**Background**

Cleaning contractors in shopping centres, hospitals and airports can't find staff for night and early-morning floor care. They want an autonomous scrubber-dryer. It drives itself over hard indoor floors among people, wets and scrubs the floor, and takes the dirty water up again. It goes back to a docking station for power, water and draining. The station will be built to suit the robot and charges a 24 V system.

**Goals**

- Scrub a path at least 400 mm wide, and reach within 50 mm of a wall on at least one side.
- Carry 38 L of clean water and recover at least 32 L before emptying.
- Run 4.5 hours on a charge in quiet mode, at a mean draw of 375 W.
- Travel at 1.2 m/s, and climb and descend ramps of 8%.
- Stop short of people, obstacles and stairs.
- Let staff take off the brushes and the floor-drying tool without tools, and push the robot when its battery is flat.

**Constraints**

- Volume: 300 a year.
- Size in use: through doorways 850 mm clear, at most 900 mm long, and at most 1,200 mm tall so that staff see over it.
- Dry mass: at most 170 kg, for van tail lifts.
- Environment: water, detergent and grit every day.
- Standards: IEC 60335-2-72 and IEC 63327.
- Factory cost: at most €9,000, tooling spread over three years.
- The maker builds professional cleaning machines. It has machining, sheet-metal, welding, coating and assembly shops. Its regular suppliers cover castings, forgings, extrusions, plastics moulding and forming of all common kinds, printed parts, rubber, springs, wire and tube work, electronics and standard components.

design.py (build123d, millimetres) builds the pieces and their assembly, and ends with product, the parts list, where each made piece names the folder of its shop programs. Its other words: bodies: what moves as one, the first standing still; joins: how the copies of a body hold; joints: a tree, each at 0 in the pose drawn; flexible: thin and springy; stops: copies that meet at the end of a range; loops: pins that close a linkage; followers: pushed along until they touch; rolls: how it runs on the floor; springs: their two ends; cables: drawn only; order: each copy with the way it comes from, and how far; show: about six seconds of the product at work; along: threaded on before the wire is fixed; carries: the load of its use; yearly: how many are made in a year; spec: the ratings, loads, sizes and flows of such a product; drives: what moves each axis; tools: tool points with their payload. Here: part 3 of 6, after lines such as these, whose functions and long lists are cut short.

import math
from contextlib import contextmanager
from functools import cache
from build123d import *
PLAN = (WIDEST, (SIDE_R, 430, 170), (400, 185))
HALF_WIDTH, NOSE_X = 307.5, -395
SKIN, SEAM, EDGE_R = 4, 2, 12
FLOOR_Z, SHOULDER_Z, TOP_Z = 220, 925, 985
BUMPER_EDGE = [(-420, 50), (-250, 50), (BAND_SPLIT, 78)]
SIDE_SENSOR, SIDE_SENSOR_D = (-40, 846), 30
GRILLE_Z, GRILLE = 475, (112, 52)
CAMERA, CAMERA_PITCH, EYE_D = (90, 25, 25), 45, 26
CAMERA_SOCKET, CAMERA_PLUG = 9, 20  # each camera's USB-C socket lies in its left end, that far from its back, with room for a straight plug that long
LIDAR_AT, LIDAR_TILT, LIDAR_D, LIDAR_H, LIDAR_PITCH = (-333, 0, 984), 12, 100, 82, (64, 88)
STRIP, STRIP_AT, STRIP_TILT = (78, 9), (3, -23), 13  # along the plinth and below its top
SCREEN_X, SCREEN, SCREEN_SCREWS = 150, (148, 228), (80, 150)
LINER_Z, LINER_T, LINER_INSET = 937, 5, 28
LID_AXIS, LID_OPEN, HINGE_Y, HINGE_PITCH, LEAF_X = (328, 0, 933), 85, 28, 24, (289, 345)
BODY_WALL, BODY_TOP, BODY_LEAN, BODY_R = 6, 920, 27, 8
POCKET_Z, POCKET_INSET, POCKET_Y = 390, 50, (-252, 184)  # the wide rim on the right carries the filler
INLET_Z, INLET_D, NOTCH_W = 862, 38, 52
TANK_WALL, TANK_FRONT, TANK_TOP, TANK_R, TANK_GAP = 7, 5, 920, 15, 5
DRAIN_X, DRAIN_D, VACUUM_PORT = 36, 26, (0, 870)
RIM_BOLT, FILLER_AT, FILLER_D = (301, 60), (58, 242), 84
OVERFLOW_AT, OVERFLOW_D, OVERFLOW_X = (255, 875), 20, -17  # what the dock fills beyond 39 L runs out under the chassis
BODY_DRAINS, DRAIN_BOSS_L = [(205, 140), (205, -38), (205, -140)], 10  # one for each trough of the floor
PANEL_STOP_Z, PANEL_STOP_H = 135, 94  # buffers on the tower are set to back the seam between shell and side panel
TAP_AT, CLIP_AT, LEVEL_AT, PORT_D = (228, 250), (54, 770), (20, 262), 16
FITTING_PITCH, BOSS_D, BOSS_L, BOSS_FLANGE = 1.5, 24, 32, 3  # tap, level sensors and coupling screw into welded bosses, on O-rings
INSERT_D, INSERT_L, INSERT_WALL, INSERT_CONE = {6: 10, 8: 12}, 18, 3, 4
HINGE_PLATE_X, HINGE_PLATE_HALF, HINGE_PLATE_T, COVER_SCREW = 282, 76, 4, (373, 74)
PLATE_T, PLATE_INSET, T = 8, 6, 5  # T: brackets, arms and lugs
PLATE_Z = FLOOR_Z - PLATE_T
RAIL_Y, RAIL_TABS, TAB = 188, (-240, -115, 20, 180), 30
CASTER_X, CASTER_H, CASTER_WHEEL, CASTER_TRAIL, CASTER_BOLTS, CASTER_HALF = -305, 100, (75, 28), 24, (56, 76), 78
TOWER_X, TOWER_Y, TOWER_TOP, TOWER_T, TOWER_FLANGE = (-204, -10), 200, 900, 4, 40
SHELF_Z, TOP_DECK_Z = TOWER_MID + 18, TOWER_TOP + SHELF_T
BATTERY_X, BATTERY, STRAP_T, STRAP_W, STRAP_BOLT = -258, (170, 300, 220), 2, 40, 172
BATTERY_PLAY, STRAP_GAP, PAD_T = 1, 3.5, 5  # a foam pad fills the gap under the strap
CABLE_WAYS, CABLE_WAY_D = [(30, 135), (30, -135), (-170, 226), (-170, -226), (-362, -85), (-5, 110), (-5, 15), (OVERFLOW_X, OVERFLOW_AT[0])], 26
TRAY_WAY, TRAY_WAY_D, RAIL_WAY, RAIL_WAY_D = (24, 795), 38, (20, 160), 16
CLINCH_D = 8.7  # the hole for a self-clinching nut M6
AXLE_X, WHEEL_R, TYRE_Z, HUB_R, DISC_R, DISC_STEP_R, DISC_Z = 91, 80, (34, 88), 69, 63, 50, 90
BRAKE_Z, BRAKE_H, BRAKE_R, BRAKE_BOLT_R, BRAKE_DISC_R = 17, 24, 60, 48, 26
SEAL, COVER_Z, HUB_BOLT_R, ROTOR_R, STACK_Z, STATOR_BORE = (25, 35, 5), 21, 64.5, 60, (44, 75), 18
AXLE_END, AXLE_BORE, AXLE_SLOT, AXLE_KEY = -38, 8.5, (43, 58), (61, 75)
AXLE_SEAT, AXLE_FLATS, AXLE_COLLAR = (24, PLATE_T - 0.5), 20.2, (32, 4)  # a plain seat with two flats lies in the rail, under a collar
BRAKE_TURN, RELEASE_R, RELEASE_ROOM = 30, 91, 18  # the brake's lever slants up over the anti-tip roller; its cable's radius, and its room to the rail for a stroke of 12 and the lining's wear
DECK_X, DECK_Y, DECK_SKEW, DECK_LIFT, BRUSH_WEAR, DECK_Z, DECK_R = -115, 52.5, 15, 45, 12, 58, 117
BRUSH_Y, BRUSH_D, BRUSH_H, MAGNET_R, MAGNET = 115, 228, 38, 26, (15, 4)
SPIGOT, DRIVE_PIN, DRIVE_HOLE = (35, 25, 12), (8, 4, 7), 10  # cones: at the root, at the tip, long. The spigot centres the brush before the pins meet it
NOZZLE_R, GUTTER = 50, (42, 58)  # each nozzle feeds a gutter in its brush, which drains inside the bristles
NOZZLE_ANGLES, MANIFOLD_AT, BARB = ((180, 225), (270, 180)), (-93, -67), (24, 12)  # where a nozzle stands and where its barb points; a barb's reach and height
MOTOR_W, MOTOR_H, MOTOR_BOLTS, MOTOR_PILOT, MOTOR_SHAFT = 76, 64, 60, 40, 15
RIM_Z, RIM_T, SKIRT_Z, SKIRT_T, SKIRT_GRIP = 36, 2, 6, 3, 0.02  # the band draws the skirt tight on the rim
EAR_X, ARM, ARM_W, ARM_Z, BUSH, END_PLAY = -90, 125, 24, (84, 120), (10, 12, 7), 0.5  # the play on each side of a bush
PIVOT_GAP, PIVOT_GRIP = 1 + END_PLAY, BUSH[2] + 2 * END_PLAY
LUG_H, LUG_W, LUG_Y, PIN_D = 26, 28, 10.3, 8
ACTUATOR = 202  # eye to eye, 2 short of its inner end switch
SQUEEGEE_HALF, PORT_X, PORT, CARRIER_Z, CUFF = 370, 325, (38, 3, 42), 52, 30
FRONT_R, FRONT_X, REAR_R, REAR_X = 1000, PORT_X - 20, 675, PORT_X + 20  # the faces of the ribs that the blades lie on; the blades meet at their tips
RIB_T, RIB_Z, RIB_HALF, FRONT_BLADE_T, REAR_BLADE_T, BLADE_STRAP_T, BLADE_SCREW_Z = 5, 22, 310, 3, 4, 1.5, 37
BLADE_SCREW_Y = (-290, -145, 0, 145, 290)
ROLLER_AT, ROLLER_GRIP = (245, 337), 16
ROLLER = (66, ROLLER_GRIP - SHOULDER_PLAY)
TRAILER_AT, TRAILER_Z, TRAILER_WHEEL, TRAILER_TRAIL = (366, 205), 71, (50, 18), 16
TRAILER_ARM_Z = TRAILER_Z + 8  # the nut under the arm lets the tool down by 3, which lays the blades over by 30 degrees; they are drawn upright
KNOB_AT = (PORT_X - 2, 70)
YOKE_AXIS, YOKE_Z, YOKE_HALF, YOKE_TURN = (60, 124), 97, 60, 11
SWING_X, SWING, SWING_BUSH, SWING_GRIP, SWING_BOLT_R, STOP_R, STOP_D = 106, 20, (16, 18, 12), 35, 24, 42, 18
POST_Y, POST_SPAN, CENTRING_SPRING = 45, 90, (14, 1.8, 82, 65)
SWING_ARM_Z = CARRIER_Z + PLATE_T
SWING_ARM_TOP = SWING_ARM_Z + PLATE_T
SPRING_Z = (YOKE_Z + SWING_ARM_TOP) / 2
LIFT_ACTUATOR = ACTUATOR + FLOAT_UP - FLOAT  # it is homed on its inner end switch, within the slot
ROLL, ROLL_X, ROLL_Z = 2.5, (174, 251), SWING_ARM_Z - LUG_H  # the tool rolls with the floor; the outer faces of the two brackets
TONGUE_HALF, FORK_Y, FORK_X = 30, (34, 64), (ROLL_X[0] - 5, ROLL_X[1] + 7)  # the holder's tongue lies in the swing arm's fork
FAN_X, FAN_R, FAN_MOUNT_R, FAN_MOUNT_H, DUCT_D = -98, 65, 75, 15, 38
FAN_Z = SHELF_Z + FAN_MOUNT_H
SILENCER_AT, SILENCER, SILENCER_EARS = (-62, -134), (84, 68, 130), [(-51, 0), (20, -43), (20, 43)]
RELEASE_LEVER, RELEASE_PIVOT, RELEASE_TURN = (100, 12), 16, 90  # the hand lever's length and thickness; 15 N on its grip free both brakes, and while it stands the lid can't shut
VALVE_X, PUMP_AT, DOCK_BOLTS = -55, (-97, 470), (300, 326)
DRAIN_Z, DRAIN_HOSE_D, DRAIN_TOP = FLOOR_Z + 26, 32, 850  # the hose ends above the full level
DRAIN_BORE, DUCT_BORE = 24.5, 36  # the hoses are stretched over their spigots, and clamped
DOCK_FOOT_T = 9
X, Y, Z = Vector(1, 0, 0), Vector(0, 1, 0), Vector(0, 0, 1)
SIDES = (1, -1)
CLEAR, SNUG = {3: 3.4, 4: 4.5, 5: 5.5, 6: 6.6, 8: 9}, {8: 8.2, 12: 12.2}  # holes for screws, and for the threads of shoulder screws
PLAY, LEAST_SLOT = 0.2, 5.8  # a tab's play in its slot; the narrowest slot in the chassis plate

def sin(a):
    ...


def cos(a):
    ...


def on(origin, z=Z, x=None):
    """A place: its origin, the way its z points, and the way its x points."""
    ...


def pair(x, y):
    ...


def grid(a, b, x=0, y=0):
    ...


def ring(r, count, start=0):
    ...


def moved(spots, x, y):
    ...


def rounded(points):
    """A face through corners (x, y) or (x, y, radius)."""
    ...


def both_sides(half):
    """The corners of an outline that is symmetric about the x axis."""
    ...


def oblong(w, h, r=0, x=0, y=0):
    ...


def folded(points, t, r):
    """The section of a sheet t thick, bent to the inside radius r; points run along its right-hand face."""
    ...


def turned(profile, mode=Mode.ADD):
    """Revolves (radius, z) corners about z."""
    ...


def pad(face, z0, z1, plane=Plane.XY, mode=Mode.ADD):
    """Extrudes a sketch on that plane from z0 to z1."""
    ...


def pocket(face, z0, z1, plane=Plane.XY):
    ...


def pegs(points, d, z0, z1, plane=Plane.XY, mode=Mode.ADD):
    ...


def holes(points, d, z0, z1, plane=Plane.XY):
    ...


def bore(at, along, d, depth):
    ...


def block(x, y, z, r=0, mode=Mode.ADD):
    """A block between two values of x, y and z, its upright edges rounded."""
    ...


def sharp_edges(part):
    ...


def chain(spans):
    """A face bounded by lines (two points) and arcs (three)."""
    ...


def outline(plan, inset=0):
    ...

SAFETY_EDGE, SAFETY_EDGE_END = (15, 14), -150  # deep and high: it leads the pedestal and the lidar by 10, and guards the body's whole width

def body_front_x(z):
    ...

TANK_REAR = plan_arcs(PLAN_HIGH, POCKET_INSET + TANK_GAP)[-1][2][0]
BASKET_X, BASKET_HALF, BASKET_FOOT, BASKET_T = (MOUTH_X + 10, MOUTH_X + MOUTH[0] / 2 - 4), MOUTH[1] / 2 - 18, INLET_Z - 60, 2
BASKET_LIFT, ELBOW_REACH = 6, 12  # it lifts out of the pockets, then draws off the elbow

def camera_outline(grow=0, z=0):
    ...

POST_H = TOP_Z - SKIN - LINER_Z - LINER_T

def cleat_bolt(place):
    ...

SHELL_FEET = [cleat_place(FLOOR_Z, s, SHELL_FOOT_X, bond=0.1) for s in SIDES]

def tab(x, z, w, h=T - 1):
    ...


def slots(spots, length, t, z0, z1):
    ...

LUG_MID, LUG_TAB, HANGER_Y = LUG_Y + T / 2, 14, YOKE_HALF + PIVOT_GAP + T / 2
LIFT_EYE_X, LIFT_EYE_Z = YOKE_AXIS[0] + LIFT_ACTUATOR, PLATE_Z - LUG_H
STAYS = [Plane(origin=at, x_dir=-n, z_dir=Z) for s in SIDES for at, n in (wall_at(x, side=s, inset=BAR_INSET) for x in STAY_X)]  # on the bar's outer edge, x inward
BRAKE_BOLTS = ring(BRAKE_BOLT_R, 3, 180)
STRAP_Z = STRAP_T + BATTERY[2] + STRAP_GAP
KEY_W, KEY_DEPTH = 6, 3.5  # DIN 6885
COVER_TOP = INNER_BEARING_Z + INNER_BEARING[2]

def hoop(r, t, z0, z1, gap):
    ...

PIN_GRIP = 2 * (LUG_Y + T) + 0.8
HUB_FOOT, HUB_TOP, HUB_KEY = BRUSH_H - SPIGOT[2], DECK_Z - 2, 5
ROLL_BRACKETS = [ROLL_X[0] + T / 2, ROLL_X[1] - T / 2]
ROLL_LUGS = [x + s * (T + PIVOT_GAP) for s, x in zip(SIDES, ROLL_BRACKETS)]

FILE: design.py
def make_swing_arm():
    z, (root, tip), (inner, outer) = (SWING_ARM_Z, SWING_ARM_TOP), FORK_X, FORK_Y
    with BuildPart() as p:
        pad(rounded(both_sides([(root, inner, 4), (tip, inner, 3), (tip, outer, 3), (root - 12, outer, 40), (SWING_X - 36, 30, 26)])), *z)
        holes([(SWING_X, 0)], 30.3, *z)
        holes(moved(ring(SWING_BOLT_R, 3, 60), SWING_X, 0), CLEAR[5], *z)
        holes([(SWING_X + STOP_R, 0)], SNUG[12], *z)
        holes(pair(SWING_X + POST_SPAN, POST_Y), 5, *z)
        slots([q for x in ROLL_BRACKETS for q in pair(x, sum(FORK_Y) / 2)], LEAST_SLOT, LUG_TAB, *z)
    return p.part


def make_roll_bracket():  # it spans the fork from below; the floor of its notch stops the tongue
    (inner, outer), notch = FORK_Y, LUG_H * cos(ROLL) - TONGUE_HALF * sin(ROLL)
    half = [(inner, notch), (inner, LUG_H), *tab(sum(FORK_Y) / 2, LUG_H, LUG_TAB)[::-1], (outer, LUG_H), (outer, LUG_H - 12, 4), (10, -14, 12)]
    with BuildPart() as p:
        pad(rounded(half + [(-q[0], *q[1:]) for q in half[::-1]]), -T / 2, T / 2)
        holes([(0, 0)], BUSH[1], -T, T)
    return p.part


def make_tool_holder():
    z, (kx, ky), (root, tip) = (SWING_ARM_Z, SWING_ARM_TOP), KNOB_AT, FORK_X
    with BuildPart() as p:
        pad(rounded(both_sides([(PORT_X - 28, 28, 16), (kx + 22, 32, 4), (kx + 22, ky + 22, 8), (kx - 30, ky + 22, 20), (tip + 4, FORK_Y[1], 12), (tip + 4, TONGUE_HALF, 4), (root + 3, TONGUE_HALF, 2)])), *z)
        slots([(x, 0) for x in ROLL_LUGS], LEAST_SLOT, LUG_TAB, *z)
        for s in SIDES:  # open to the rear: a tool that snags is pulled off
            pocket(oblong(50, CLEAR[8], 4, kx + 20.5, s * ky), *z)
    return p.part


FRONT_CENTRE, REAR_CENTRE = FRONT_X - FRONT_R, REAR_X - REAR_R


def bow_point(centre, r, y):
    return centre + math.sqrt(r**2 - y**2), y


def blade_screws(centre, r):
    """Where the blade's screws meet the circle r, and the way out from its centre."""
    r0 = FRONT_R if centre == FRONT_CENTRE else REAR_R
    ways = [Vector(math.sqrt(r0**2 - y**2), y) / r0 for y in BLADE_SCREW_Y]
    return [(Vector(centre, 0, BLADE_SCREW_Z) + n * r, n) for n in ways]


def bow(centre, r, t, half, z0, z1, hole):
    """A strip rolled to the inside radius r, out to y = half on each side."""
    a = math.degrees(math.asin(half / (r + t)))
    inner, outer = ([(centre + q * cos(k * a), q * sin(k * a)) for k in (-1, 0, 1)] for q in (r, r + t))
    pad(chain([inner, [inner[2], outer[2]], outer[::-1], [outer[0], inner[0]]]), z0, z1)
    for at, n in blade_screws(centre, r):
        bore(at, n, hole, t + 2)


def make_carrier_plate():
    z, front, rear = (CARRIER_Z, SWING_ARM_Z), FRONT_R - 5, REAR_R + 6
    edge = lambda centre, r: [bow_point(centre, r, k * ROLLER_AT[1]) for k in (-1, 0, 1)]
    with BuildPart() as p:
        a, b = edge(FRONT_CENTRE, front), edge(REAR_CENTRE, rear)
        pad(chain([a, [a[2], b[2]], b[::-1], [b[0], a[0]]]), *z)
        pegs(pair(*ROLLER_AT), 44, *z)
        holes([(PORT_X, 0)], PORT[0] - 2 * PORT[1] - 2, *z)
        holes(pair(*KNOB_AT) + pair(*ROLLER_AT), 8, *z)
    return p.part


def make_front_rib():
    with BuildPart() as p:
        bow(FRONT_CENTRE, FRONT_R, RIB_T, RIB_HALF, RIB_Z, CARRIER_Z, 5)
    return p.part


def make_rear_rib():
    with BuildPart() as p:
        bow(REAR_CENTRE, REAR_R - RIB_T, RIB_T, RIB_HALF, RIB_Z, CARRIER_Z, 5)
    return p.part


def make_front_blade():
    with BuildPart() as p:
        bow(FRONT_CENTRE, FRONT_R - FRONT_BLADE_T, FRONT_BLADE_T, SQUEEGEE_HALF, 0, CARRIER_Z - 1, CLEAR[5])
        for a in range(-20, 21, 5):  # notches let the water in
            pocket(oblong(8, 16, 3), FRONT_R - 10, FRONT_R + 5, Plane(origin=(FRONT_CENTRE, 0, 0), z_dir=(cos(a), sin(a), 0), x_dir=(-sin(a), cos(a), 0)))
    return p.part


def make_rear_blade():
    with BuildPart() as p:
        bow(REAR_CENTRE, REAR_R, REAR_BLADE_T, SQUEEGEE_HALF, 0, CARRIER_Z - 1, CLEAR[5])
    return p.part


def make_front_strap():
    with BuildPart() as p:
        bow(FRONT_CENTRE, FRONT_R - FRONT_BLADE_T - BLADE_STRAP_T, BLADE_STRAP_T, RIB_HALF - 4, RIB_Z + 4, CARRIER_Z - 3, CLEAR[5])
    return p.part


def make_rear_strap():
    with BuildPart() as p:
        bow(REAR_CENTRE, REAR_R + REAR_BLADE_T, BLADE_STRAP_T, RIB_HALF - 4, RIB_Z + 4, CARRIER_Z - 3, CLEAR[5])
    return p.part


def make_suction_port():  # takes a 38 mm cuff
    with BuildPart() as p:
        pegs([(0, 0)], PORT[0], 0, PORT[2])
        holes([(0, 0)], PORT[0] - 2 * PORT[1], 0, PORT[2])
    return p.part


def make_trailer_arm():
    x, rise = TRAILER_AT[0], TRAILER_ARM_Z - SWING_ARM_Z
    with BuildPart() as p:
        pad(folded([(x - 84, SWING_ARM_Z), (x - 56, SWING_ARM_Z), (x - 56 + rise, TRAILER_ARM_Z), (x + 15, TRAILER_ARM_Z)], T, T), -15, 15, Plane.XZ)
        holes([(x, 0)], CLEAR[8], TRAILER_ARM_Z, TRAILER_ARM_Z + T)
    return p.part


ROLLER_PROFILE = [(5.1, 0), (12, 0), (13, 1), (ROLLER[0] / 2 - 2.5, 1), (ROLLER[0] / 2, 3.5), (ROLLER[0] / 2, ROLLER[1] - 3.5), (ROLLER[0] / 2 - 2.5, ROLLER[1] - 1), (13, ROLLER[1] - 1), (12, ROLLER[1]), (5.1, ROLLER[1])]


def make_wall_roller():
    with BuildPart() as p:
        turned(ROLLER_PROFILE)
    return p.part


# ---------------------------------------------------------------- Bought parts
HEADS = {"ISO4762": {3: (5.5, 3), 4: (7, 4), 5: (8.5, 5), 6: (10, 6), 8: (13, 8)}, "ISO7380": {3: (5.7, 1.65), 4: (7.6, 2.2), 5: (9.5, 2.75), 6: (10.5, 3.3), 8: (14, 4.4)}}
PITCH = {3: 0.5, 4: 0.7, 5: 0.8, 6: 1, 8: 1.25, 10: 1, 12: 1.75, 20: 1.5, 22: 1}


def shank(d, length):
    return [(0, -length), (0.4 * d, -length), (d / 2, 0.1 * d - length), (d / 2, 0)]


def hexagon(af):
    return rounded(ring(af / 2 / cos(30), 6))


def make_screw(kind, d, length):
    across, h = HEADS[kind][d]
    with BuildPart() as p:
        crown = [(across / 2, 0.9 * h), (0.45 * across, h)] if kind == "ISO4762" else [(across / 2, 0.15 * h), (0.45 * across, 0.4 * h), (0.22 * across, h)]
        turned([*shank(d, length), (across / 2, 0), *crown, (0, h)])
        pocket(hexagon(d * (0.8 if kind == "ISO4762" else 0.6)), 0.45 * h, h)
    return p.part


def make_flat_screw(d=4, length=10):
    with BuildPart() as p:
        turned([*shank(d, length)[:-1], (d / 2, -0.62 * d), (1.12 * d, 0), (0, 0)])
        pocket(hexagon(0.62 * d), -0.4 * d, 0)
    return p.part


def make_tapping_screw(d=4.2, length=16):
    with BuildPart() as p:
        turned([(0, -length), (0.4, -length), (d / 2, 0.8 * d - length), (d / 2, 0), (4, 0), (4, 2), (2.6, 3.5), (0, 3.5)])
    return p.part


def make_shoulder_screw(d, length, m, thread, across, h):
    with BuildPart() as p:
        turned([*((r, z - length) for r, z in shank(m, thread)), (d / 2, -length), (d / 2, 0), (across / 2, 0), (across / 2, h - 0.5), (across / 2 - 0.5, h), (0, h)])
        pocket(hexagon(d / 2), 0.4 * h, h)
    return p.part


def make_lock_nut(d, af, h, top):
    with BuildPart() as p:
        pad(hexagon(af), 0, h)
        pegs([(0, 0)], 0.9 * af, h, top)
        holes([(0, 0)], d, 0, top)
    return p.part


def make_nut(d, af, h):
    with BuildPart() as p:
        pad(hexagon(af), 0, h)
        holes([(0, 0)], d, 0, h)
    return p.part


def make_clinch_nut():
    return make_round([(3, -0.9), (CLINCH_D / 2, -0.9), (CLINCH_D / 2, 0), (5.5, 0), (5.5, 4), (3, 4)])


def make_ring(bore_d, outside, z0, z1):
    """Washers, bearing rings, seals, magnet rings and plain hose."""
    with BuildPart() as p:
        pegs([(0, 0)], outside, z0, z1)
        if bore_d:
            holes([(0, 0)], bore_d, z0, z1)
    return p.part


def make_round(profile):
    with BuildPart() as p:
        turned(profile)
    return p.part


def make_grommet(hole, t):
    """For a plate that lies between z = -t and 0."""
    r = hole / 2
    return make_round([(r - 2, 1.5), (r + 2.5, 1.5, 1), (r + 2.5, 0), (r, 0), (r, -t), (r + 0.8, -t), (r - 0.5, -t - 1.5), (r - 2, -t - 1.5)])


def make_hose_clamp(hose):
    """Drawn tight, about z; its ear points along x."""
    with BuildPart() as p:
        pegs([(0, 0)], hose + 1.2, -3.5, 3.5)
        block((0, hose / 2 + 3.5), (-4, 4), (-3.5, 3.5), 1)
        holes([(0, 0)], hose - 0.4, -3.5, 3.5)
    return p.part


def make_tank_boss(length=BOSS_L):
    """Its flange lies on the wall at z = 0; the recess takes the O-ring."""
    top, r = BOSS_FLANGE, BOSS_D / 2
    return make_round([(PORT_D / 2, top - length), (r - 1, top - length), (r, top - length + 1), (r, 0), (r + 4, 0), (r + 4, top), (10.5, top), (10.5, top - 1.6), (PORT_D / 2, top - 1.6)])


def make_drain_plug():
    with BuildPart() as p:
        turned([*shank(PORT_D, DRAIN_BOSS_L), (13, 0), (13, 3), (0, 3)])
        block((-12, 12), (-2.5, 2.5), (3, 16), 2)
    return p.part


def make_o_ring(bore_d, cord):
    with BuildPart() as p:
        Torus((bore_d + cord) / 2, cord / 2)
    return p.part


NECK_R, NECK_L, NECK_LEDGE = FILLER_D / 2 - 3, 20, -16  # its bore, and the ledge that the strainer hangs on


def make_filler_neck():
    r = FILLER_D / 2
    return make_round([(NECK_R - 3, -NECK_L), (r - 1, -NECK_L), (r, 1 - NECK_L), (r, 0), (r + 6, 0), (r + 6, BOSS_FLANGE), (NECK_R - 1, BOSS_FLANGE), (NECK_R - 1, -1), (NECK_R, -2), (NECK_R, NECK_LEDGE), (NECK_R - 3, NECK_LEDGE)])


def make_filler_strainer():
    r = NECK_R - 3.5
    with BuildPart() as p:
        turned([(0, -60), (r - 3, -60), (r, 0), (r + 2, 0), (r + 2, 2), (r - 1.5, 2), (r - 4.5, -58.5), (0, -58.5)])
        for y in range(-20, 21, 5):
            pocket(oblong(40, 2, 0, 0, y), -60, -58)
    return p.part


def make_filler_bung():
    """A dished cap with a bar across it."""
    r = NECK_R - 1
    with BuildPart() as p:
        turned([(0, -15), (r - 2, -15), (r + 0.7, -5.5), (r, -4), (r, 0), (r + 6, 0), (r + 6, 3), (r - 4, 3), (r - 6, -12), (0, -12)])
        block((4 - r, r - 4), (-3, 3), (-12, 3))
    return p.part


def make_limiter():
    return make_round([(4.2, 0), (5.5, 0), (6, 1), (6, 10), (7.3, 10), (7.3, 11), (4.2, 11)])


def make_panel_stop():
    return make_round([*shank(4, TOWER_T), (6, 0), (6, PANEL_STOP_H - 8), (15, PANEL_STOP_H - 8), (15, PANEL_STOP_H, 2), (0, PANEL_STOP_H)])


def make_lid_buffer():
    """Its stud goes into the top deck at z = 0, where its nut locks it."""
    h = LINER_Z - TOP_DECK_Z
    with BuildPart() as p:
        turned([*shank(6, 10), (3, 9), (10, 9), (10, h, 3), (0, h)])
        pad(hexagon(10), 0, 3.2)
    return p.part


def make_battery_pad():
    with BuildPart() as p:
        pad(oblong(STRAP_W, BATTERY[1] - 40), STRAP_Z - PAD_T, STRAP_Z)
    return p.part


def make_cooling_fan():
    """It draws in through the grille; the air leaves by the openings in the chassis plate."""
    spots, x = [(s * 22, GRILLE_Z) for s in SIDES], (NOSE_X, NOSE_X + 32)
    with BuildPart() as p:
        pad(oblong(GRILLE[0] - 4, GRILLE[1] - 4, 4, 0, GRILLE_Z), *x, Plane.YZ)
        holes(spots, 37, *x, Plane.YZ)
        pegs(spots, 20, x[0] + 12, x[1], Plane.YZ)
        pad(oblong(GRILLE[0] - 4, 4, 0, 0, GRILLE_Z), x[1] - 3, x[1], Plane.YZ)
        pad(outline(PLAN, SKIN + 0.1), 400, 600, mode=Mode.INTERSECT)
    return p.part


def make_clip(groove, outside, t):
    with BuildPart() as p:
        pegs([(0, 0)], outside, 0, t)
        holes([(0, 0)], groove, 0, t)
        block((0, outside), (-0.41 * groove, 0.41 * groove), (0, t), mode=Mode.SUBTRACT)
    return p.part


def make_bush(d, outside, length):
    """Its flange stands on z = 0."""
    return make_round([(d / 2 + 0.03, 1), (outside / 2 + 3, 1), (outside / 2 + 3, 0), (outside / 2 + 0.02, 0), (outside / 2 + 0.02, 1.4 - length), (outside / 2 - 0.3, 1 - length), (d / 2 + 0.03, 1 - length)])


def make_insert(m):
    return make_round([(m / 2, 0), (INSERT_D[m] / 2, 0), (INSERT_D[m] / 2, 1 - INSERT_L), (INSERT_D[m] / 2 - 1, -INSERT_L), (0, -INSERT_L), (0, 2 - INSERT_L), (m / 2, 2 - INSERT_L)])


def make_insert_boss(m):
    """Its cone is the weld; the brass stands a little proud, and takes the screw's clamping force."""
    bore_r, r, foot = INSERT_D[m] / 2, INSERT_D[m] / 2 + INSERT_WALL, -INSERT_L - INSERT_WALL
    return make_round([(bore_r, -0.5), (r + INSERT_CONE - 0.5, -0.5), (r, -INSERT_CONE), (r, foot, 2), (0, foot), (0, -INSERT_L), (bore_r - 1, -INSERT_L), (bore_r, 1 - INSERT_L)])


def make_dowel(d, length):
    return make_round([(0, 0), (0.4 * d, 0), (d / 2, 0.1 * d), (d / 2, length - 0.1 * d), (0.4 * d, length), (0, length)])


def make_key(w, length):
    with BuildPart() as p:
        with BuildSketch():
            SlotOverall(length, w)
        extrude(amount=w)
    return p.part


def make_stud(m, thread, d, h, top=0):
    """A post, buffer or standoff with a stud below z = 0 and, if top, a tapped hole that deep."""
    return make_round([*shank(m, thread), (d / 2, 0), (d / 2, h), *([(m / 2, h), (m / 2, h - top), (0, h - top)] if top else [(0, h)])])


def make_stator():
    z0, z1 = STACK_Z
    with BuildPart() as p:
        turned([(STATOR_BORE / 2 - 0.02, z0 - 2), (16, z0 - 2), (16, z0 + 1), (34, z0 + 1), (36, z0 - 2), (48, z0 - 2), (50, z0), (ROTOR_R - 6.6, z0), (ROTOR_R - 6.6, z1), (36, z1), (34, z1 - 8), (16, z1 - 8), (16, z1), (STATOR_BORE / 2 - 0.02, z1)])
        block((-KEY_W / 2, KEY_W / 2), (0, STATOR_BORE / 2 + 2.8), (z0 - 2, z1), mode=Mode.SUBTRACT)
        block((-4, 4), (0, 26), (z0 - 2, AXLE_SLOT[1]), mode=Mode.SUBTRACT)
        holes(ring(ROTOR_R - 6.6, 27), 3, z0, z1)
    return p.part


def make_encoder_head():
    with BuildPart() as p:
        add(make_ring(40, 62, COVER_TOP + 3, STACK_Z[0] + 1))
        block((-3.5, 3.5), (20, 25), (STACK_Z[0], STACK_Z[0] + 7))
    return p.part


def make_tyre():
    z0, z1 = TYRE_Z
    r = HUB_R + 0.05  # the bond line
    return make_round([(r, z0), (WHEEL_R, z0, 5), (WHEEL_R, z1, 6), (DISC_R + 0.2, z1), (DISC_R + 0.2, z1 - 4), (r, z1 - 4)])


def make_brake_body():
    with BuildPart() as p:
        turned([(AXLE_COLLAR[0] / 2 + 0.5, 0), (BRAKE_R, 0), (BRAKE_R, BRAKE_H), (37, BRAKE_H), (37, BRAKE_Z - 0.3), (19, BRAKE_Z - 0.3), (19, 4), (AXLE_COLLAR[0] / 2 + 0.5, 4)])
        holes(BRAKE_BOLTS, CLEAR[6], 0, BRAKE_H)
        holes(BRAKE_BOLTS, 11, 8, BRAKE_H)
        block((BRAKE_R - 2, RELEASE_R + 9), (-5, 5), (RELEASE_ROOM, RELEASE_ROOM + 5), 2)  # the release lever, which its Bowden cable draws toward the rail
    return p.part


def make_brake_disc():
    with BuildPart() as p:
        turned([(SEAL[0] / 2 + 1, 5), (18.7, 5), (18.7, BRAKE_Z), (34, BRAKE_Z), (34, COVER_Z), (SEAL[0] / 2 + 1, COVER_Z)])
        holes(ring(BRAKE_DISC_R, 3, 90), 4.3, BRAKE_Z, COVER_Z)
        add([Solid.make_cone(4.48, 2, 2.48, Plane((x, y, BRAKE_Z))) for x, y in ring(BRAKE_DISC_R, 3, 90)], mode=Mode.SUBTRACT)
    return p.part

def make_caster_plate():
    with BuildPart() as p:
        pad(oblong(CASTER_BOLTS[0] + 20, CASTER_BOLTS[1] + 20, 8), -4, 0)
        pegs([(0, 0)], 56, -8, -4)
        pegs([(0, 0)], 14, -15, -8)
        pegs([(0, 0)], 24, -17, -14.2)
        holes(grid(*CASTER_BOLTS), CLEAR[8], -4, 0)
    return p.part


def caster_fork(top, race, king, wheel, trail, drop):
    """A fork under z = top; its wheel's axle lies drop under z = 0."""
    d, w = wheel
    with BuildPart() as p:
        pegs([(0, 0)], race, top - 6, top)
        holes([(0, 0)], king + 0.2, top - 6, top)
        for s in SIDES:
            pad(rounded([(-race / 3, top - 5), (trail - 7, -drop - 7, 6), (trail + 9, -drop - 7, 6), (race / 3, top - 5)]), *sorted((s * (w / 2 + 0.5), s * (w / 2 + 3.5))), Plane.XZ)
        pegs([(trail, -drop)], 8, -w / 2 - 5, w / 2 + 5, Plane.XZ)
    return p.part


def make_caster_fork():
    return caster_fork(-8.1, 58, 14, CASTER_WHEEL, CASTER_TRAIL, CASTER_H - CASTER_WHEEL[0] / 2)


def make_caster_wheel(d, w):
    return make_round([(4.05, -w / 2), (d / 2, -w / 2, w / 4), (d / 2, w / 2, w / 4), (4.05, w / 2)])


def make_trailer_stem():
    return make_round([(0, 23), (3.4, 23), (4, 22.4), (4, 0), (15, 0), (15, -8), (5, -8), (5, -14.2), (8, -14.2), (8, -16), (0, -16)])


def make_trailer_fork():
    return caster_fork(-8.1, 34, 10, TRAILER_WHEEL, TRAILER_TRAIL, TRAILER_Z - TRAILER_WHEEL[0] / 2)


def make_knob(d, h, m, stud=0):
    """A lobed knob with a stud below z = 0, or else tapped."""
    with BuildPart() as p:
        turned([*(shank(m, stud) if stud else [(0, h - 3), (m / 2, h - 3), (m / 2, 0)]), (m, 0), (m, h / 2), (d / 2, h / 2), (d / 2, h, h / 5), (0, h)])
        holes(ring(0.56 * d, 6), d / 4, 0, h)
    return p.part


def make_brush_motor():
    """Its gearbox stands on z = 0; the motor lies beside the shaft, toward -y."""
    with BuildPart() as p:
        pad(oblong(MOTOR_W, MOTOR_W, 7), 0, MOTOR_H)
        pad(oblong(60, 60, 8, -30, MOTOR_H / 2), MOTOR_W / 2 - 10, MOTOR_W / 2 + 110, Plane.XZ)
        pegs([(0, 0)], 14, MOTOR_H, MOTOR_H + 3)
        pegs([(0, 0)], MOTOR_PILOT, -3, 0)
        holes([(0, 0)], MOTOR_SHAFT + 3.1, -3, 30)
        holes(grid(MOTOR_BOLTS, MOTOR_BOLTS), 6, 0, 15)
    return p.part


SHAFT_NECK, SHAFT_END = HUB_TOP - DECK_Z - T, HUB_FOOT + 1 - DECK_Z - T


def make_brush_shaft():
    r = MOTOR_SHAFT / 2 - 0.01
    with BuildPart() as p:
        turned([(0, 29.9), (r + 1.5, 29.9), (r + 1.5, SHAFT_NECK), (r, SHAFT_NECK), (r, SHAFT_END + 0.5), (r - 0.5, SHAFT_END), (3, SHAFT_END), (3, SHAFT_END + 16), (0, SHAFT_END + 16)])
        block((r - 2, r + 2), (0.02 - HUB_KEY / 2, HUB_KEY / 2 - 0.02), (SHAFT_END + 2, SHAFT_NECK - 2))
    return p.part


def make_brush():
    r, under, (inner, outer) = BRUSH_D / 2, BRUSH_H - 14, GUTTER
    cone = lambda z: (SPIGOT[0] / 2 + 0.3 - (BRUSH_H - z) * (SPIGOT[0] - SPIGOT[1]) / (2 * SPIGOT[2]), z)
    with BuildPart() as p:
        turned([cone(BRUSH_H - 2), (38, BRUSH_H - 2), (38, BRUSH_H), (inner, BRUSH_H), (inner, BRUSH_H - 9), (outer + 2, BRUSH_H - 9), (outer, BRUSH_H), (r - 2, BRUSH_H, 3), (r - 2, under), (r - 3, under), (r, 0),
                (outer + 2, 0), (outer + 5, under), (cone(HUB_FOOT)[0], under), cone(HUB_FOOT)])
        holes(ring(outer - 3, 8), 8, under, BRUSH_H - 9)
        holes(ring(MAGNET_R, 3, 60), DRIVE_HOLE, BRUSH_H - 10, BRUSH_H)
    return p.part


def make_brush_keeper():
    with BuildPart() as p:
        add(make_ring(SPIGOT[0] + 0.6, 76, BRUSH_H - 2, BRUSH_H))
        holes(ring(MAGNET_R, 3, 60), DRIVE_HOLE, BRUSH_H - 2, BRUSH_H)
    return p.part


def make_drive_pin():
    root, tip, length = DRIVE_PIN
    return make_round([*shank(6, 9), (root / 2, 0), (root / 2, 3), (tip / 2, length), (0, length)])


def make_injector():
    """It screws into the valve's outlet at z = 0; detergent comes in along x, through a check valve."""
    with BuildPart() as p:
        turned([(3, -8), (5, -8), (5, 0), (8, 0), (8, 16), (4.5, 16), (4.5, 28), (3, 28)])
        pegs([(0, 8)], 5, 6, 20, Plane.YZ)
        holes([(0, 8)], 2, 0, 20, Plane.YZ)
    return p.part


def make_manifold():
    """A tee on a blind stud; it is fed from above."""
    reach, z = BARB
    with BuildPart() as p:
        turned([*shank(10, T), (8, 0), (8, z + 8), (4.5, z + 8), (4.5, z + reach), (3, z + reach), (3, z - 3), (0, z - 3)])
        pegs([(0, z)], 9, -reach, reach, Plane.YZ)
        holes([(0, z)], 6, -reach, reach, Plane.YZ)
        holes([(0, 0)], 6, z, z + reach)
    return p.part


def make_nozzle():
    with BuildPart() as p:
        turned([(3, -T - 4), (5, -T - 4), (5, 0), (9, 0), (9, 22), (0, 22), (0, 15), (3, 15)])
        pegs([(0, BARB[1])], 9, 0, BARB[0], Plane.YZ)
        holes([(0, BARB[1])], 6, 0, BARB[0], Plane.YZ)
    return p.part


def make_skirt_band():
    with BuildPart() as p:
        hoop(DECK_R + SKIRT_T - SKIRT_GRIP, 0.8, RIM_Z + 2, DECK_Z - 3, 0)
        block((-DECK_R - SKIRT_T - 0.7, -DECK_R - SKIRT_T - 0.1), (-30, 30), (RIM_Z + 3, DECK_Z - 4))
        block((DECK_R + SKIRT_T + 0.5, DECK_R + SKIRT_T + 6), (-30, 30), (RIM_Z + 3, DECK_Z - 4), 1)
    return p.part


def make_actuator_case():
    """Its eye lies on the origin, along y; the rod comes out along +z."""
    with BuildPart() as p:
        pad(rounded([(-11, 18), (-11, -11, 10), (11, -11, 10), (11, 18)]), -10, 10, Plane.XZ)
        pad(oblong(76, 40, 19, 18), 17, 46)
        pegs([(0, 0)], 28, 46, ACTUATOR - 26)
        pegs([(36, 0)], 38, 46, 128)
        holes([(0, 0)], 18.1, 58, ACTUATOR)
        holes([(0, 0)], PIN_D + 0.1, -10, 10, Plane.XZ)
    return p.part


def make_actuator_rod():
    with BuildPart() as p:
        pegs([(0, 0)], 18, 60, ACTUATOR - 12)
        pad(rounded([(-10, ACTUATOR - 14), (10, ACTUATOR - 14), (10, ACTUATOR + 10, 9), (-10, ACTUATOR + 10, 9)]), -10, 10, Plane.XZ)
        holes([(0, ACTUATOR)], PIN_D + 0.1, -10, 10, Plane.XZ)
    return p.part


def make_battery():
    with BuildPart() as p:
        pad(oblong(*BATTERY[:2], 8), 0, BATTERY[2])
        chamfer([*p.edges().group_by(Axis.Z)[0], *p.edges().group_by(Axis.Z)[-1]], 2)
        pegs([*pair(-62, 130), (-62, 60), (-62, -60)], 18, BATTERY[2], BATTERY[2] + 10)  # posts, charging socket and data socket
    return p.part


def make_spring_post():
    """The spring's loop lies in its groove."""
    z = YOKE_Z - SPRING_Z
    with BuildPart() as p:
        add(make_stud(5, T, 8, z + 4))
        turned([(2.5, z - 1), (5, z - 1), (5, z + 1), (2.5, z + 1)], Mode.SUBTRACT)
    return p.part


def make_unit(w, h, depth):
    """A flanged electronics case on z = 0, with a terminal strip on its face."""
    with BuildPart() as p:
        pad(oblong(w, h, 3), 0, 2)
        pad(oblong(w - 24, h, 3), 2, depth - 6)
        block((14 - w / 2, w / 2 - 14), (2 - h / 2, 14 - h / 2), (depth - 6, depth))
        if h > 55:
            add([Solid.make_box(2.5, h - 22, 6, Plane((x, 18 - h / 2, depth - 6))) for x in range(17 - w // 2, w // 2 - 16, 9)])
        holes([(s * (w / 2 - 6), 0) for s in SIDES], CLEAR[4], 0, 2)
    return p.part


def make_lidar():
    r = LIDAR_D / 2
    with BuildPart() as p:
        turned([(0, 0), (r - 3, 0), (r - 3, 14), (r - 5, 14), (r - 5, 18), (0, 18)])
        pad(oblong(LIDAR_PITCH[0] + 13, LIDAR_PITCH[1] + 13, 6), 0, 3)
        holes(grid(*LIDAR_PITCH), CLEAR[4], 0, 3)
    return p.part


def make_lidar_window():
    return make_round([(0, 18), (LIDAR_D / 2 - 6, 18), (LIDAR_D / 2 - 2, LIDAR_H - 10), (0, LIDAR_H - 10)])


def make_lidar_cap():
    return make_round([(0, LIDAR_H - 10), (LIDAR_D / 2, LIDAR_H - 10), (LIDAR_D / 2, LIDAR_H, 3), (0, LIDAR_H)])


def make_depth_camera():
    with BuildPart() as p:
        pad(camera_outline(), 0, CAMERA[2])
        holes([(x, 0) for x in (-28, -8, 14, 30)], 11, CAMERA[2] - 1, CAMERA[2])
        holes([(s * CAMERA_PITCH / 2, 0) for s in SIDES], 3, 0, 7)
        pocket(oblong(3.2, 9, 1.5, 0, CAMERA_SOCKET), -CAMERA[0] / 2, 7 - CAMERA[0] / 2, Plane.YZ)  # USB-C
    return p.part


def make_panel_part(hole, depth, collar, h, crown=2, top=None):
    """A button, lamp, sensor or fitting: a barrel in its hole under z = 0, and a head above."""
    head = [(collar / 2, 4), (top / 2 - 4, 4), (top / 2 - 4, h - 10), (top / 2, h - 10), (top / 2, h, crown)] if top else [(collar / 2, h, crown)]
    return make_round([(0, -depth), (hole / 2 - 0.6, -depth), (hole / 2, 0.6 - depth), (hole / 2, 0), (collar / 2, 0), *head, (0, h)])


def make_brake_release():
    """Its barrel hangs under z = 0; the lever lies on the floor of its fork, and stands against its back."""
    half = RELEASE_LEVER[1] / 2
    with BuildPart() as p:
        add(make_panel_part(22, 50, 36, 4, 1))
        pad(oblong(24, 26, 3), 4, RELEASE_PIVOT + 9)
        block((-half - 0.1, half + 0.1), (-half, 20), (RELEASE_PIVOT - half, 30), mode=Mode.SUBTRACT)
        pegs([(0, RELEASE_PIVOT)], 6, -12, 12, Plane.YZ)
    return p.part


def make_release_lever():
    length, t = RELEASE_LEVER
    with BuildPart() as p:
        pegs([(0, RELEASE_PIVOT)], t, -t / 2, t / 2, Plane.YZ)
        pad(oblong(length - 10, t, 0, length / 2 - 5, RELEASE_PIVOT), -t / 2, t / 2, Plane.YZ)
        pegs([(0, RELEASE_PIVOT)], 18, -length, -30, Plane.XZ)
        holes([(0, RELEASE_PIVOT)], 6, -t, t, Plane.YZ)
    return p.part


def make_side_sensor():
    return make_round([(0, -22), (SIDE_SENSOR_D / 2 - 0.3, -22), (SIDE_SENSOR_D / 2 - 0.3, 0), (22, 0), (20, 4), (13, 4), (12, 2), (8, 2), (7, 7, 3), (0, 7)])


def make_light_strip():
    with BuildPart() as p:
        pad(oblong(*STRIP, 3.7), 0, 2)
    return p.part


def make_screen():
    with BuildPart() as p:
        pad(oblong(SCREEN[0] + 10, SCREEN[1] + 10, 8), 0, 1.5)
        pocket(oblong(136, 217), 1.2, 1.5)
        pad(oblong(SCREEN[0] - 1, SCREEN[1] - 1, 6), -24, 0)
        pegs(grid(*SCREEN_SCREWS), 12, -SKIN - POST_H, -24)
        holes(grid(*SCREEN_SCREWS), 4, -SKIN - POST_H, -SKIN - POST_H + 10)
    return p.part


def make_hinge_foot():
    """A torque hinge's fixed leaf, about its pin."""
    z, half = BODY_TOP + HINGE_PLATE_T - LID_AXIS[2], HINGE_PITCH / 2 + 6
    with BuildPart() as p:
        block((9, LEAF_X[1] - LID_AXIS[0] + 5.5), (-half, half), (z, z + 4), 2)
        for s in SIDES:
            pad(rounded([(-7, z), (12, z), (12, z + 4), (7, 7, 6), (-7, 7, 6)]), *sorted((s * 9, s * half)), Plane.XZ)
        pegs([(0, 0)], 7, -9, 9, Plane.XZ)
        holes(pair(LEAF_X[1] - LID_AXIS[0], HINGE_PITCH / 2), CLEAR[5], z, z + 4)
    return p.part


def make_hinge_leaf():
    z, half = LINER_Z - LID_AXIS[2], HINGE_PITCH / 2 + 6
    with BuildPart() as p:
        block((LEAF_X[0] - LID_AXIS[0] - 7, -11), (-half, half), (z - 4, z), 2)
        block((-12, 0), (-8.9, 8.9), (z - 4, z))
        pegs([(0, 0)], 14, -8.9, 8.9, Plane.XZ)
        holes([(0, 0)], 7, -9, 9, Plane.XZ)
        holes(pair(LEAF_X[0] - LID_AXIS[0], HINGE_PITCH / 2), CLEAR[5], z - 4, z)
    return p.part


def make_safety_edge():
    (depth, h), (front, knee, rear) = SAFETY_EDGE, BUMPER_EDGE
    end = (SAFETY_EDGE_END, knee[1] + (SAFETY_EDGE_END - knee[0]) * (rear[1] - knee[1]) / (rear[0] - knee[0]))
    with BuildPart() as p:
        pad(outline(PLAN, -depth), 0, FLOOR_Z)
        pad(rounded([front, (*knee, 300), end, (end[0], end[1] + h), (knee[0], knee[1] + h, 300), (front[0], front[1] + h)]), -350, 350, Plane.XZ, Mode.INTERSECT)
        fillet([e for e in sharp_edges(p.part) if (e @ 0.5).X < end[0] - 1], 5)
        pocket(outline(PLAN), 0, FLOOR_Z)
    return p.part


def pipe(points, r, outside, inside):
    """A pipe through (x, z) corners in the XZ plane, bent to radius r."""
    with BuildPart() as p:
        with BuildLine(Plane.XZ) as line:
            FilletPolyline(*points, radius=r)
        with BuildSketch(Plane(origin=line.line @ 0, z_dir=line.line % 0)):
            Circle(outside / 2)
            Circle(inside / 2, mode=Mode.SUBTRACT)
        sweep(path=line.line)
    return p.part


RISER_X, RISER_FOOT, FAN_TOP = 357, INLET_Z - 64, 62


def make_inlet_elbow():
    with BuildPart() as p:
        add(pipe([(BASKET_X[1] - ELBOW_REACH, INLET_Z), (RISER_X, INLET_Z), (RISER_X, RISER_FOOT)], 28, INLET_D, INLET_D - 5))
        add(on((TANK_REAR, 0, INLET_Z), X) * make_ring(INLET_D - 2, INLET_D + 8, 0, 2.5))
    return p.part


def make_vacuum_hose():
    return pipe([(TANK_FRONT - 4, VACUUM_PORT[1]), (FAN_X, VACUUM_PORT[1]), (FAN_X, FAN_Z + FAN_TOP + 2)], 55, DUCT_D + 7, DUCT_BORE)


DRAIN_SPIGOT_X = 322


def make_sump_hose():
    return pipe([(DRAIN_X, POCKET_Z - 5), (DRAIN_X, DRAIN_Z), (DRAIN_SPIGOT_X + 18, DRAIN_Z)], 45, DRAIN_HOSE_D, DRAIN_BORE)


def make_spigot():
    return make_round([(10, 5), (DRAIN_D / 2, 5), (DRAIN_D / 2, 0), (18, 0), (18, -4), (DRAIN_D / 2, -4), (DRAIN_D / 2, -29), (DRAIN_D / 2 - 1, -30), (10, -30)])


def make_overflow_elbow():
    x, z = body_front_x(BODY_TOP), OVERFLOW_AT[1]
    with BuildPart() as p:
        add(pipe([(x + BODY_WALL + 2, z), (OVERFLOW_X, z), (OVERFLOW_X, z - 40)], 14, OVERFLOW_D, OVERFLOW_D - 4))
        add(on((x, 0, z), -X) * make_ring(OVERFLOW_D - 2, OVERFLOW_D + 10, 0, BOSS_FLANGE))
    return p.part


CAGE_X, CAGE_R, CAGE_FOOT, CAGE_SEAT = 60, 30, -85, (36, 26)  # from the vacuum port; the diameter and the end of the stub that carries the cage


def make_vacuum_port():
    """Its flange lies outside the tank's wall at z = 0; the stub inside has a bead."""
    r, stub, end = DUCT_D / 2, CAGE_SEAT[0] / 2, -CAGE_SEAT[1]
    return make_round([(r - 3.5, 26), (r - 1, 26), (r, 25), (r, BOSS_FLANGE), (r + 5, BOSS_FLANGE), (r + 5, 0), (r, 0), (r, -TANK_WALL - 2), (stub, -TANK_WALL - 2), (stub, end + 4), (stub + 0.6, end + 3), (stub - 0.6, end), (r - 3.5, end)])


def make_float_cage():
    """Its slit socket snaps on the port's stub, toward -x, and pulls off for rinsing; the ball rises in the cage and shuts it."""
    stub, end = CAGE_SEAT
    with BuildPart() as p:
        pegs([(CAGE_X, 0)], 2 * CAGE_R, CAGE_FOOT, 24)
        pegs([(0, 0)], stub + 6, TANK_WALL + 2, CAGE_X, Plane.YZ)
        holes([(CAGE_X, 0)], 2 * CAGE_R - 6, CAGE_FOOT + 3, 21)
        holes([(0, 0)], stub + 0.1, 0, CAGE_X, Plane.YZ)
        holes([(0, 0)], stub + 1.6, end - 3.9, end + 1, Plane.YZ)
        block((0, end - 2), (-30, 30), (-0.5, 0.5), mode=Mode.SUBTRACT)
        for a in range(0, 180, 45):  # they stay open well above the full level
            pocket(oblong(12, 56, 5, 0, CAGE_FOOT + 35), -40, 40, Plane(origin=(CAGE_X, 0, 0), z_dir=(cos(a), sin(a), 0), x_dir=(-sin(a), cos(a), 0)))
    return p.part


def make_vacuum_fan():
    spout = [(FAN_R - DUCT_D / 2, 32)]
    with BuildPart() as p:
        turned([(0, -85), (42, -85, 6), (42, 0), (FAN_R, 0), (FAN_R, FAN_TOP, 10), (DUCT_D / 2, FAN_TOP), (DUCT_D / 2, FAN_TOP + 26), (0, FAN_TOP + 26)])
        pegs(ring(FAN_MOUNT_R, 3), 20, 0, 3)
        pegs([(0, 0)], 2 * FAN_MOUNT_R - 6, 0, 3)
        pegs(spout, DUCT_D, 30, 8 - SILENCER_AT[1] - SILENCER[1] / 2, Plane.XZ)
        holes(spout, DUCT_D - 4, 10, 120, Plane.XZ)
        holes([(0, 0)], DUCT_D - 4, 20, FAN_TOP + 26)
        holes([(0, 0)], 2 * FAN_R - 12, 12, FAN_TOP - 10)
        holes(ring(FAN_MOUNT_R, 3), CLEAR[6], 0, 3)
    return p.part


HOSE_FOOT, HOSE_WAY = Vector(365, 0, 300), Vector(-BODY_LEAN, 0, BODY_TOP - FLOOR_Z).normalized()


def dock_foot():
    block((DOCK_BOLTS[0] - 8, 360), (-14, 14), (FLOOR_Z, FLOOR_Z + DOCK_FOOT_T), 2)
    holes([(x, 0) for x in DOCK_BOLTS], 6, FLOOR_Z, FLOOR_Z + DOCK_FOOT_T)


def make_drain_valve():
    with BuildPart() as p:
        dock_foot()
        block((353, 381), (-19, 19), (FLOOR_Z, HOSE_FOOT.Z - 3), 10)
        pegs([(0, DRAIN_Z)], DRAIN_D, DRAIN_SPIGOT_X, 392, Plane.YZ)
        pegs([(0, 0)], DRAIN_D, -6, 22, Plane(origin=HOSE_FOOT, z_dir=HOSE_WAY))
        holes([(0, DRAIN_Z)], 20, DRAIN_SPIGOT_X, 374, Plane.YZ)
        holes([(0, DRAIN_Z)], 20, 378, 392, Plane.YZ)
        holes([(0, 0)], 20, DRAIN_Z - HOSE_FOOT.Z, 22, Plane(origin=HOSE_FOOT, z_dir=HOSE_WAY))
    return p.part


def make_charging_block():
    with BuildPart() as p:
        dock_foot()
        block((356, 374), (-22, 22), (FLOOR_Z, FLOOR_Z + 84), 4)
        for z in (24, 62):
            pad(oblong(34, 24, 4, 0, FLOOR_Z + z), 374, 377, Plane.YZ)
    return p.part


def make_hose_clip(reach):
    """Screwed to a wall at z = 0; its jaws hold a hose along y that lies at reach."""
    with BuildPart() as p:
        pegs([(reach[0], reach[1])], DRAIN_HOSE_D + 4, -9, 9, Plane.XZ)
        block((min(reach[0], 0) - 8, max(reach[0], 0) + 8), (-9, 9), (0, 2))
        block((reach[0] - 6, reach[0] + 6), (-9, 9), (0, reach[1]))
        holes([(reach[0], reach[1])], DRAIN_HOSE_D, -9, 9, Plane.XZ)
        block((reach[0] - 12, reach[0] + 12), (-9, 9), (reach[1], reach[1] + 30), mode=Mode.SUBTRACT)
        holes([(0, 0)], CLEAR[6], 0, 2)
    return p.part


def make_tap():
    """Its spigot lies in the tank under z = 0."""
    with BuildPart() as p:
        turned([(5, -BOSS_L), (PORT_D / 2, -BOSS_L), (PORT_D / 2, 0), (13, 0), (13, 22), (20, 24), (20, 52), (4.5, 54), (4.5, 68), (3, 68), (3, 50), (5, 50)])
        pad(oblong(8, 22, 3, 0, 22), 6, 14)
    return p.part


def make_level_sensor(reach):
    """It reaches that far beyond its thread."""
    return make_round([(0, -BOSS_L - reach), (6.5, -BOSS_L - reach, 1), (6.5, -BOSS_L), (PORT_D / 2, -BOSS_L), (PORT_D / 2, 0), (12, 0), (12, 12, 2), (0, 12)])


def make_water_unit(w, d, h):
    """A small valve or pump on a two-hole foot."""
    with BuildPart() as p:
        pad(oblong(w, 24, 4), 0, 3)
        pad(oblong(w - 26, d, 8), 0, h * 0.55)
        pegs([(0, 0)], d - 4, h * 0.55, h)
        holes([(s * (w / 2 - 6), 0) for s in SIDES], CLEAR[4], 0, 3)
    return p.part


VALVE_PORT = (17, 22)  # along and up


def make_water_valve():
    with BuildPart() as p:
        add(make_water_unit(60, 34, 64))
        bore(Vector(-VALVE_PORT[0], 0, VALVE_PORT[1]), X, 10, 10)
    return p.part


def make_bottle():
    return make_round([(0, -250), (35.6, -250, 8), (35.6, 0), (41, 0), (41, 4), (22, 10), (22, 26, 3), (0, 26)])


# ---------------------------------------------------------------- Where each copy lies, in the order of assembly
PLACES, BODIES, JOINS, ORDER, SCREWS = {}, {"frame": []}, [], [[]], {}
HERE = Location()


def note(name, places, body):
    known = PLACES.setdefault(name, [])
    known += places
    names = [f"{name}-{k + 1}" for k in range(len(known) - len(places), len(known))]
    BODIES.setdefault(body, []).extend(names)
    return names


def step(names, way=Z, travel=60, **more):
    first = not ORDER[-1]
    ORDER[-1].append({"put": names, **({} if first else more or {"from": [round(v, 5) for v in way], "travel": travel})})


def fit(name, *places, body="frame", way=Z, travel=60, to=None, by=None, **more):
    """Puts copies in their places, from that way, and joins each to a copy that is there."""
    names = note(name, list(places) or [HERE], body)
    step(names, way, travel, **more)
    JOINS.extend([n, to, by] for n in names if to)
    return names[0] if len(names) == 1 else names


def push(name, places, body="frame", travel=40, sign=1, **joined):
    """Puts each copy in along its own z."""
    ways = {}
    for place in places:
        ways.setdefault(tuple(round(v * sign, 5) for v in Plane(place).z_dir), []).append(place)
    names = [fit(name, *same, body=body, way=way, travel=travel, **joined) for way, same in ways.items()]
    return [n for some in names for n in ([some] if isinstance(some, str) else some)]


def screws(kind, d, length, places, body="frame", **way):
    """Screws in steel, aluminium and brass have a locking patch."""
    name = f"{'Cap' if kind == CAP else 'Button'} screw M{d}x{length}"
    SCREWS[name] = (kind, d, length)
    return push(name, places, body, length + 4, **way)


def washered(kind, length, places, side=0):
    """M6 screws on wide washers, over holes or slots that leave room to set a piece; side: the flank that they are passed in from."""
    way = {"path": [list(Plane(places[0]).z_dir * 24), [0, side * 200, 0]]} if side else {}
    push("Wide washer", places, travel=24, **way)
    screws(kind, 6, length, [place * Pos(0, 0, 1.6) for place in places], **way)


def clinch(sheet, places):
    push("Clinch nut", places, travel=10, to=sheet, by="press")


def pivots(places, t, body, nuts_first=None):
    """Shoulder screws through a plate t thick, with their lock nuts. places: the shoulders, z toward the heads; nuts_first: the way out for nuts that must lie there before."""
    nuts = [place * on((0, 0, -t), -Z) for place in places]
    if nuts_first:
        fit("Lock nut", *nuts, body=body, path=nuts_first)
    push("Pivot screw", [place * Pos(0, 0, PIVOT_GRIP) for place in places], body, 28)
    if not nuts_first:
        push("Lock nut", nuts, body, 18)


def clamp(name, hose, place, way):
    fit(name, place, way=way, travel=30, to=hose, by="clamp")


def fitting(name, tank, place, boss="Tank boss"):
    """In a boss that is spin welded into the wall."""
    push(boss, [place], to=tank, by="weld")
    push("Port seal", [place * Pos(0, 0, BOSS_FLANGE - 0.8)], travel=10)
    push(name, [place * Pos(0, 0, BOSS_FLANGE)], travel=80)


def inserts(tank, places):
    for m, at, way in places:
        boss, _ = unit([(name, on(at, -way), "frame") for name in (f"Insert boss M{m}", f"Insert M{m}")], -way, 25)
        JOINS.append([boss, tank, "weld"])


def unit(parts, way=Z, travel=60, **more):
    """The parts of one bought unit, put in one step."""
    names = [note(name, [place], body)[0] for name, place, body in parts]
    step(names, way, travel, **more)
    return names


@contextmanager
def bench(name, way=Z, travel=100, **more):
    """What is put inside is built aside first, then fitted as one."""
    ORDER.append([])
    yield
    steps = ORDER.pop()
    ORDER[-1].append({"group": name, "steps": steps})
    ORDER[-1].append({"put": ["@" + name], **(more or {"from": [round(v, 5) for v in way], "travel": travel})})


def up(spots, z, frame=HERE):
    return [frame * Pos(x, y, z) for x, y in spots]


def down(spots, z, frame=HERE):
    return [frame * on((x, y, z), -Z) for x, y in spots]


def across(x, y, z, side):
    return on((x, side * y, z), Y * side)


def standing(x, y, z, way=1):
    """For a plate drawn lying: its y points up (or down), its x stays."""
    return on((x, y, z), -Y * way)


CAP, BUTTON = "ISO4762", "ISO7380"
NAME = {1: "right", -1: "left"}

# Chassis weldment (MIG fillets), then its bushes, pegs and grommets
plate = fit("Chassis plate")
rails = fit("Rail", *(on((0, s * (RAIL_Y + PLATE_T / 2) + PLATE_T / 2, 0), -Y) for s in SIDES), way=-Z, to=plate, by="weld")
fit("Caster bracket", Pos(CASTER_X, 0, 0), way=-Z, to=plate, by="weld")
fit("Lug", *(standing(LIFT_EYE_X, s * LUG_MID, PLATE_Z, -1) for s in SIDES), way=-Z, to=plate, by="weld")
hangers = fit("Hanger", *(standing(YOKE_AXIS[0], s * HANGER_Y, PLATE_Z, -1) for s in SIDES), way=-Z, to=plate, by="weld")
stays = fit("Bumper stay", *(stay.location * standing(0, 0, 0) for stay in STAYS), way=-Z, to=plate, by="weld")
bumper_bar = fit("Bumper bar", way=-Z)
JOINS += [[bumper_bar, stay, "weld"] for stay in stays]
fit("Battery tray", Pos(BATTERY_X, 0, FLOOR_Z), to=plate, by="weld")
for s, hanger in zip(SIDES, hangers):
    push("Bush", [on((YOKE_AXIS[0], s * (YOKE_HALF + PIVOT_GAP), YOKE_AXIS[1]), -Y * s)], travel=12, to=hanger, by="press")
push("Shell peg", up(map(cleat_bolt, SHELL_FEET), FLOOR_Z))
push("Plate grommet", up(CABLE_WAYS, FLOOR_Z), travel=15, to=plate, by="snap")
for s, rail in zip(SIDES, rails):
    push("Rail grommet", [across(AXLE_X + RAIL_WAY[0], RAIL_Y + PLATE_T, RAIL_WAY[1], s)], travel=15, to=rail, by="snap")


def actuator(eye, way, motor, name, length=ACTUATOR, **how):
    """An actuator with its case on that eye; gives its copies and both eyes."""
    place = on(eye, way, motor)
    parts = unit([("Actuator case", place, name + " case"), ("Actuator rod", place * Pos(0, 0, length - ACTUATOR), name + " rod")], **how)
    return parts, Vector(eye), Vector(eye) + way * length


def pin(at, body, way=Z, before=()):
    fit("Clevis pin", on(at + Y * (LUG_Y + T), Y), body=body, path=[[0, 42, 0], *before])
    fit("Pin clip", on(at + Y * (LUG_Y + T - PIN_GRIP - 0.02), -Y, -way), body=body, way=way, travel=15)


# Squeegee lift and swing
lift_unit, LIFT_EYE, LIFT_TIP = actuator((LIFT_EYE_X, 0, LIFT_EYE_Z), -X, -Z, "squeegee actuator", LIFT_ACTUATOR, path=[[0, 0, -80]])
pin(LIFT_EYE, "frame", -Z)
SWING_AT = Pos(SWING_X, 0, 0)
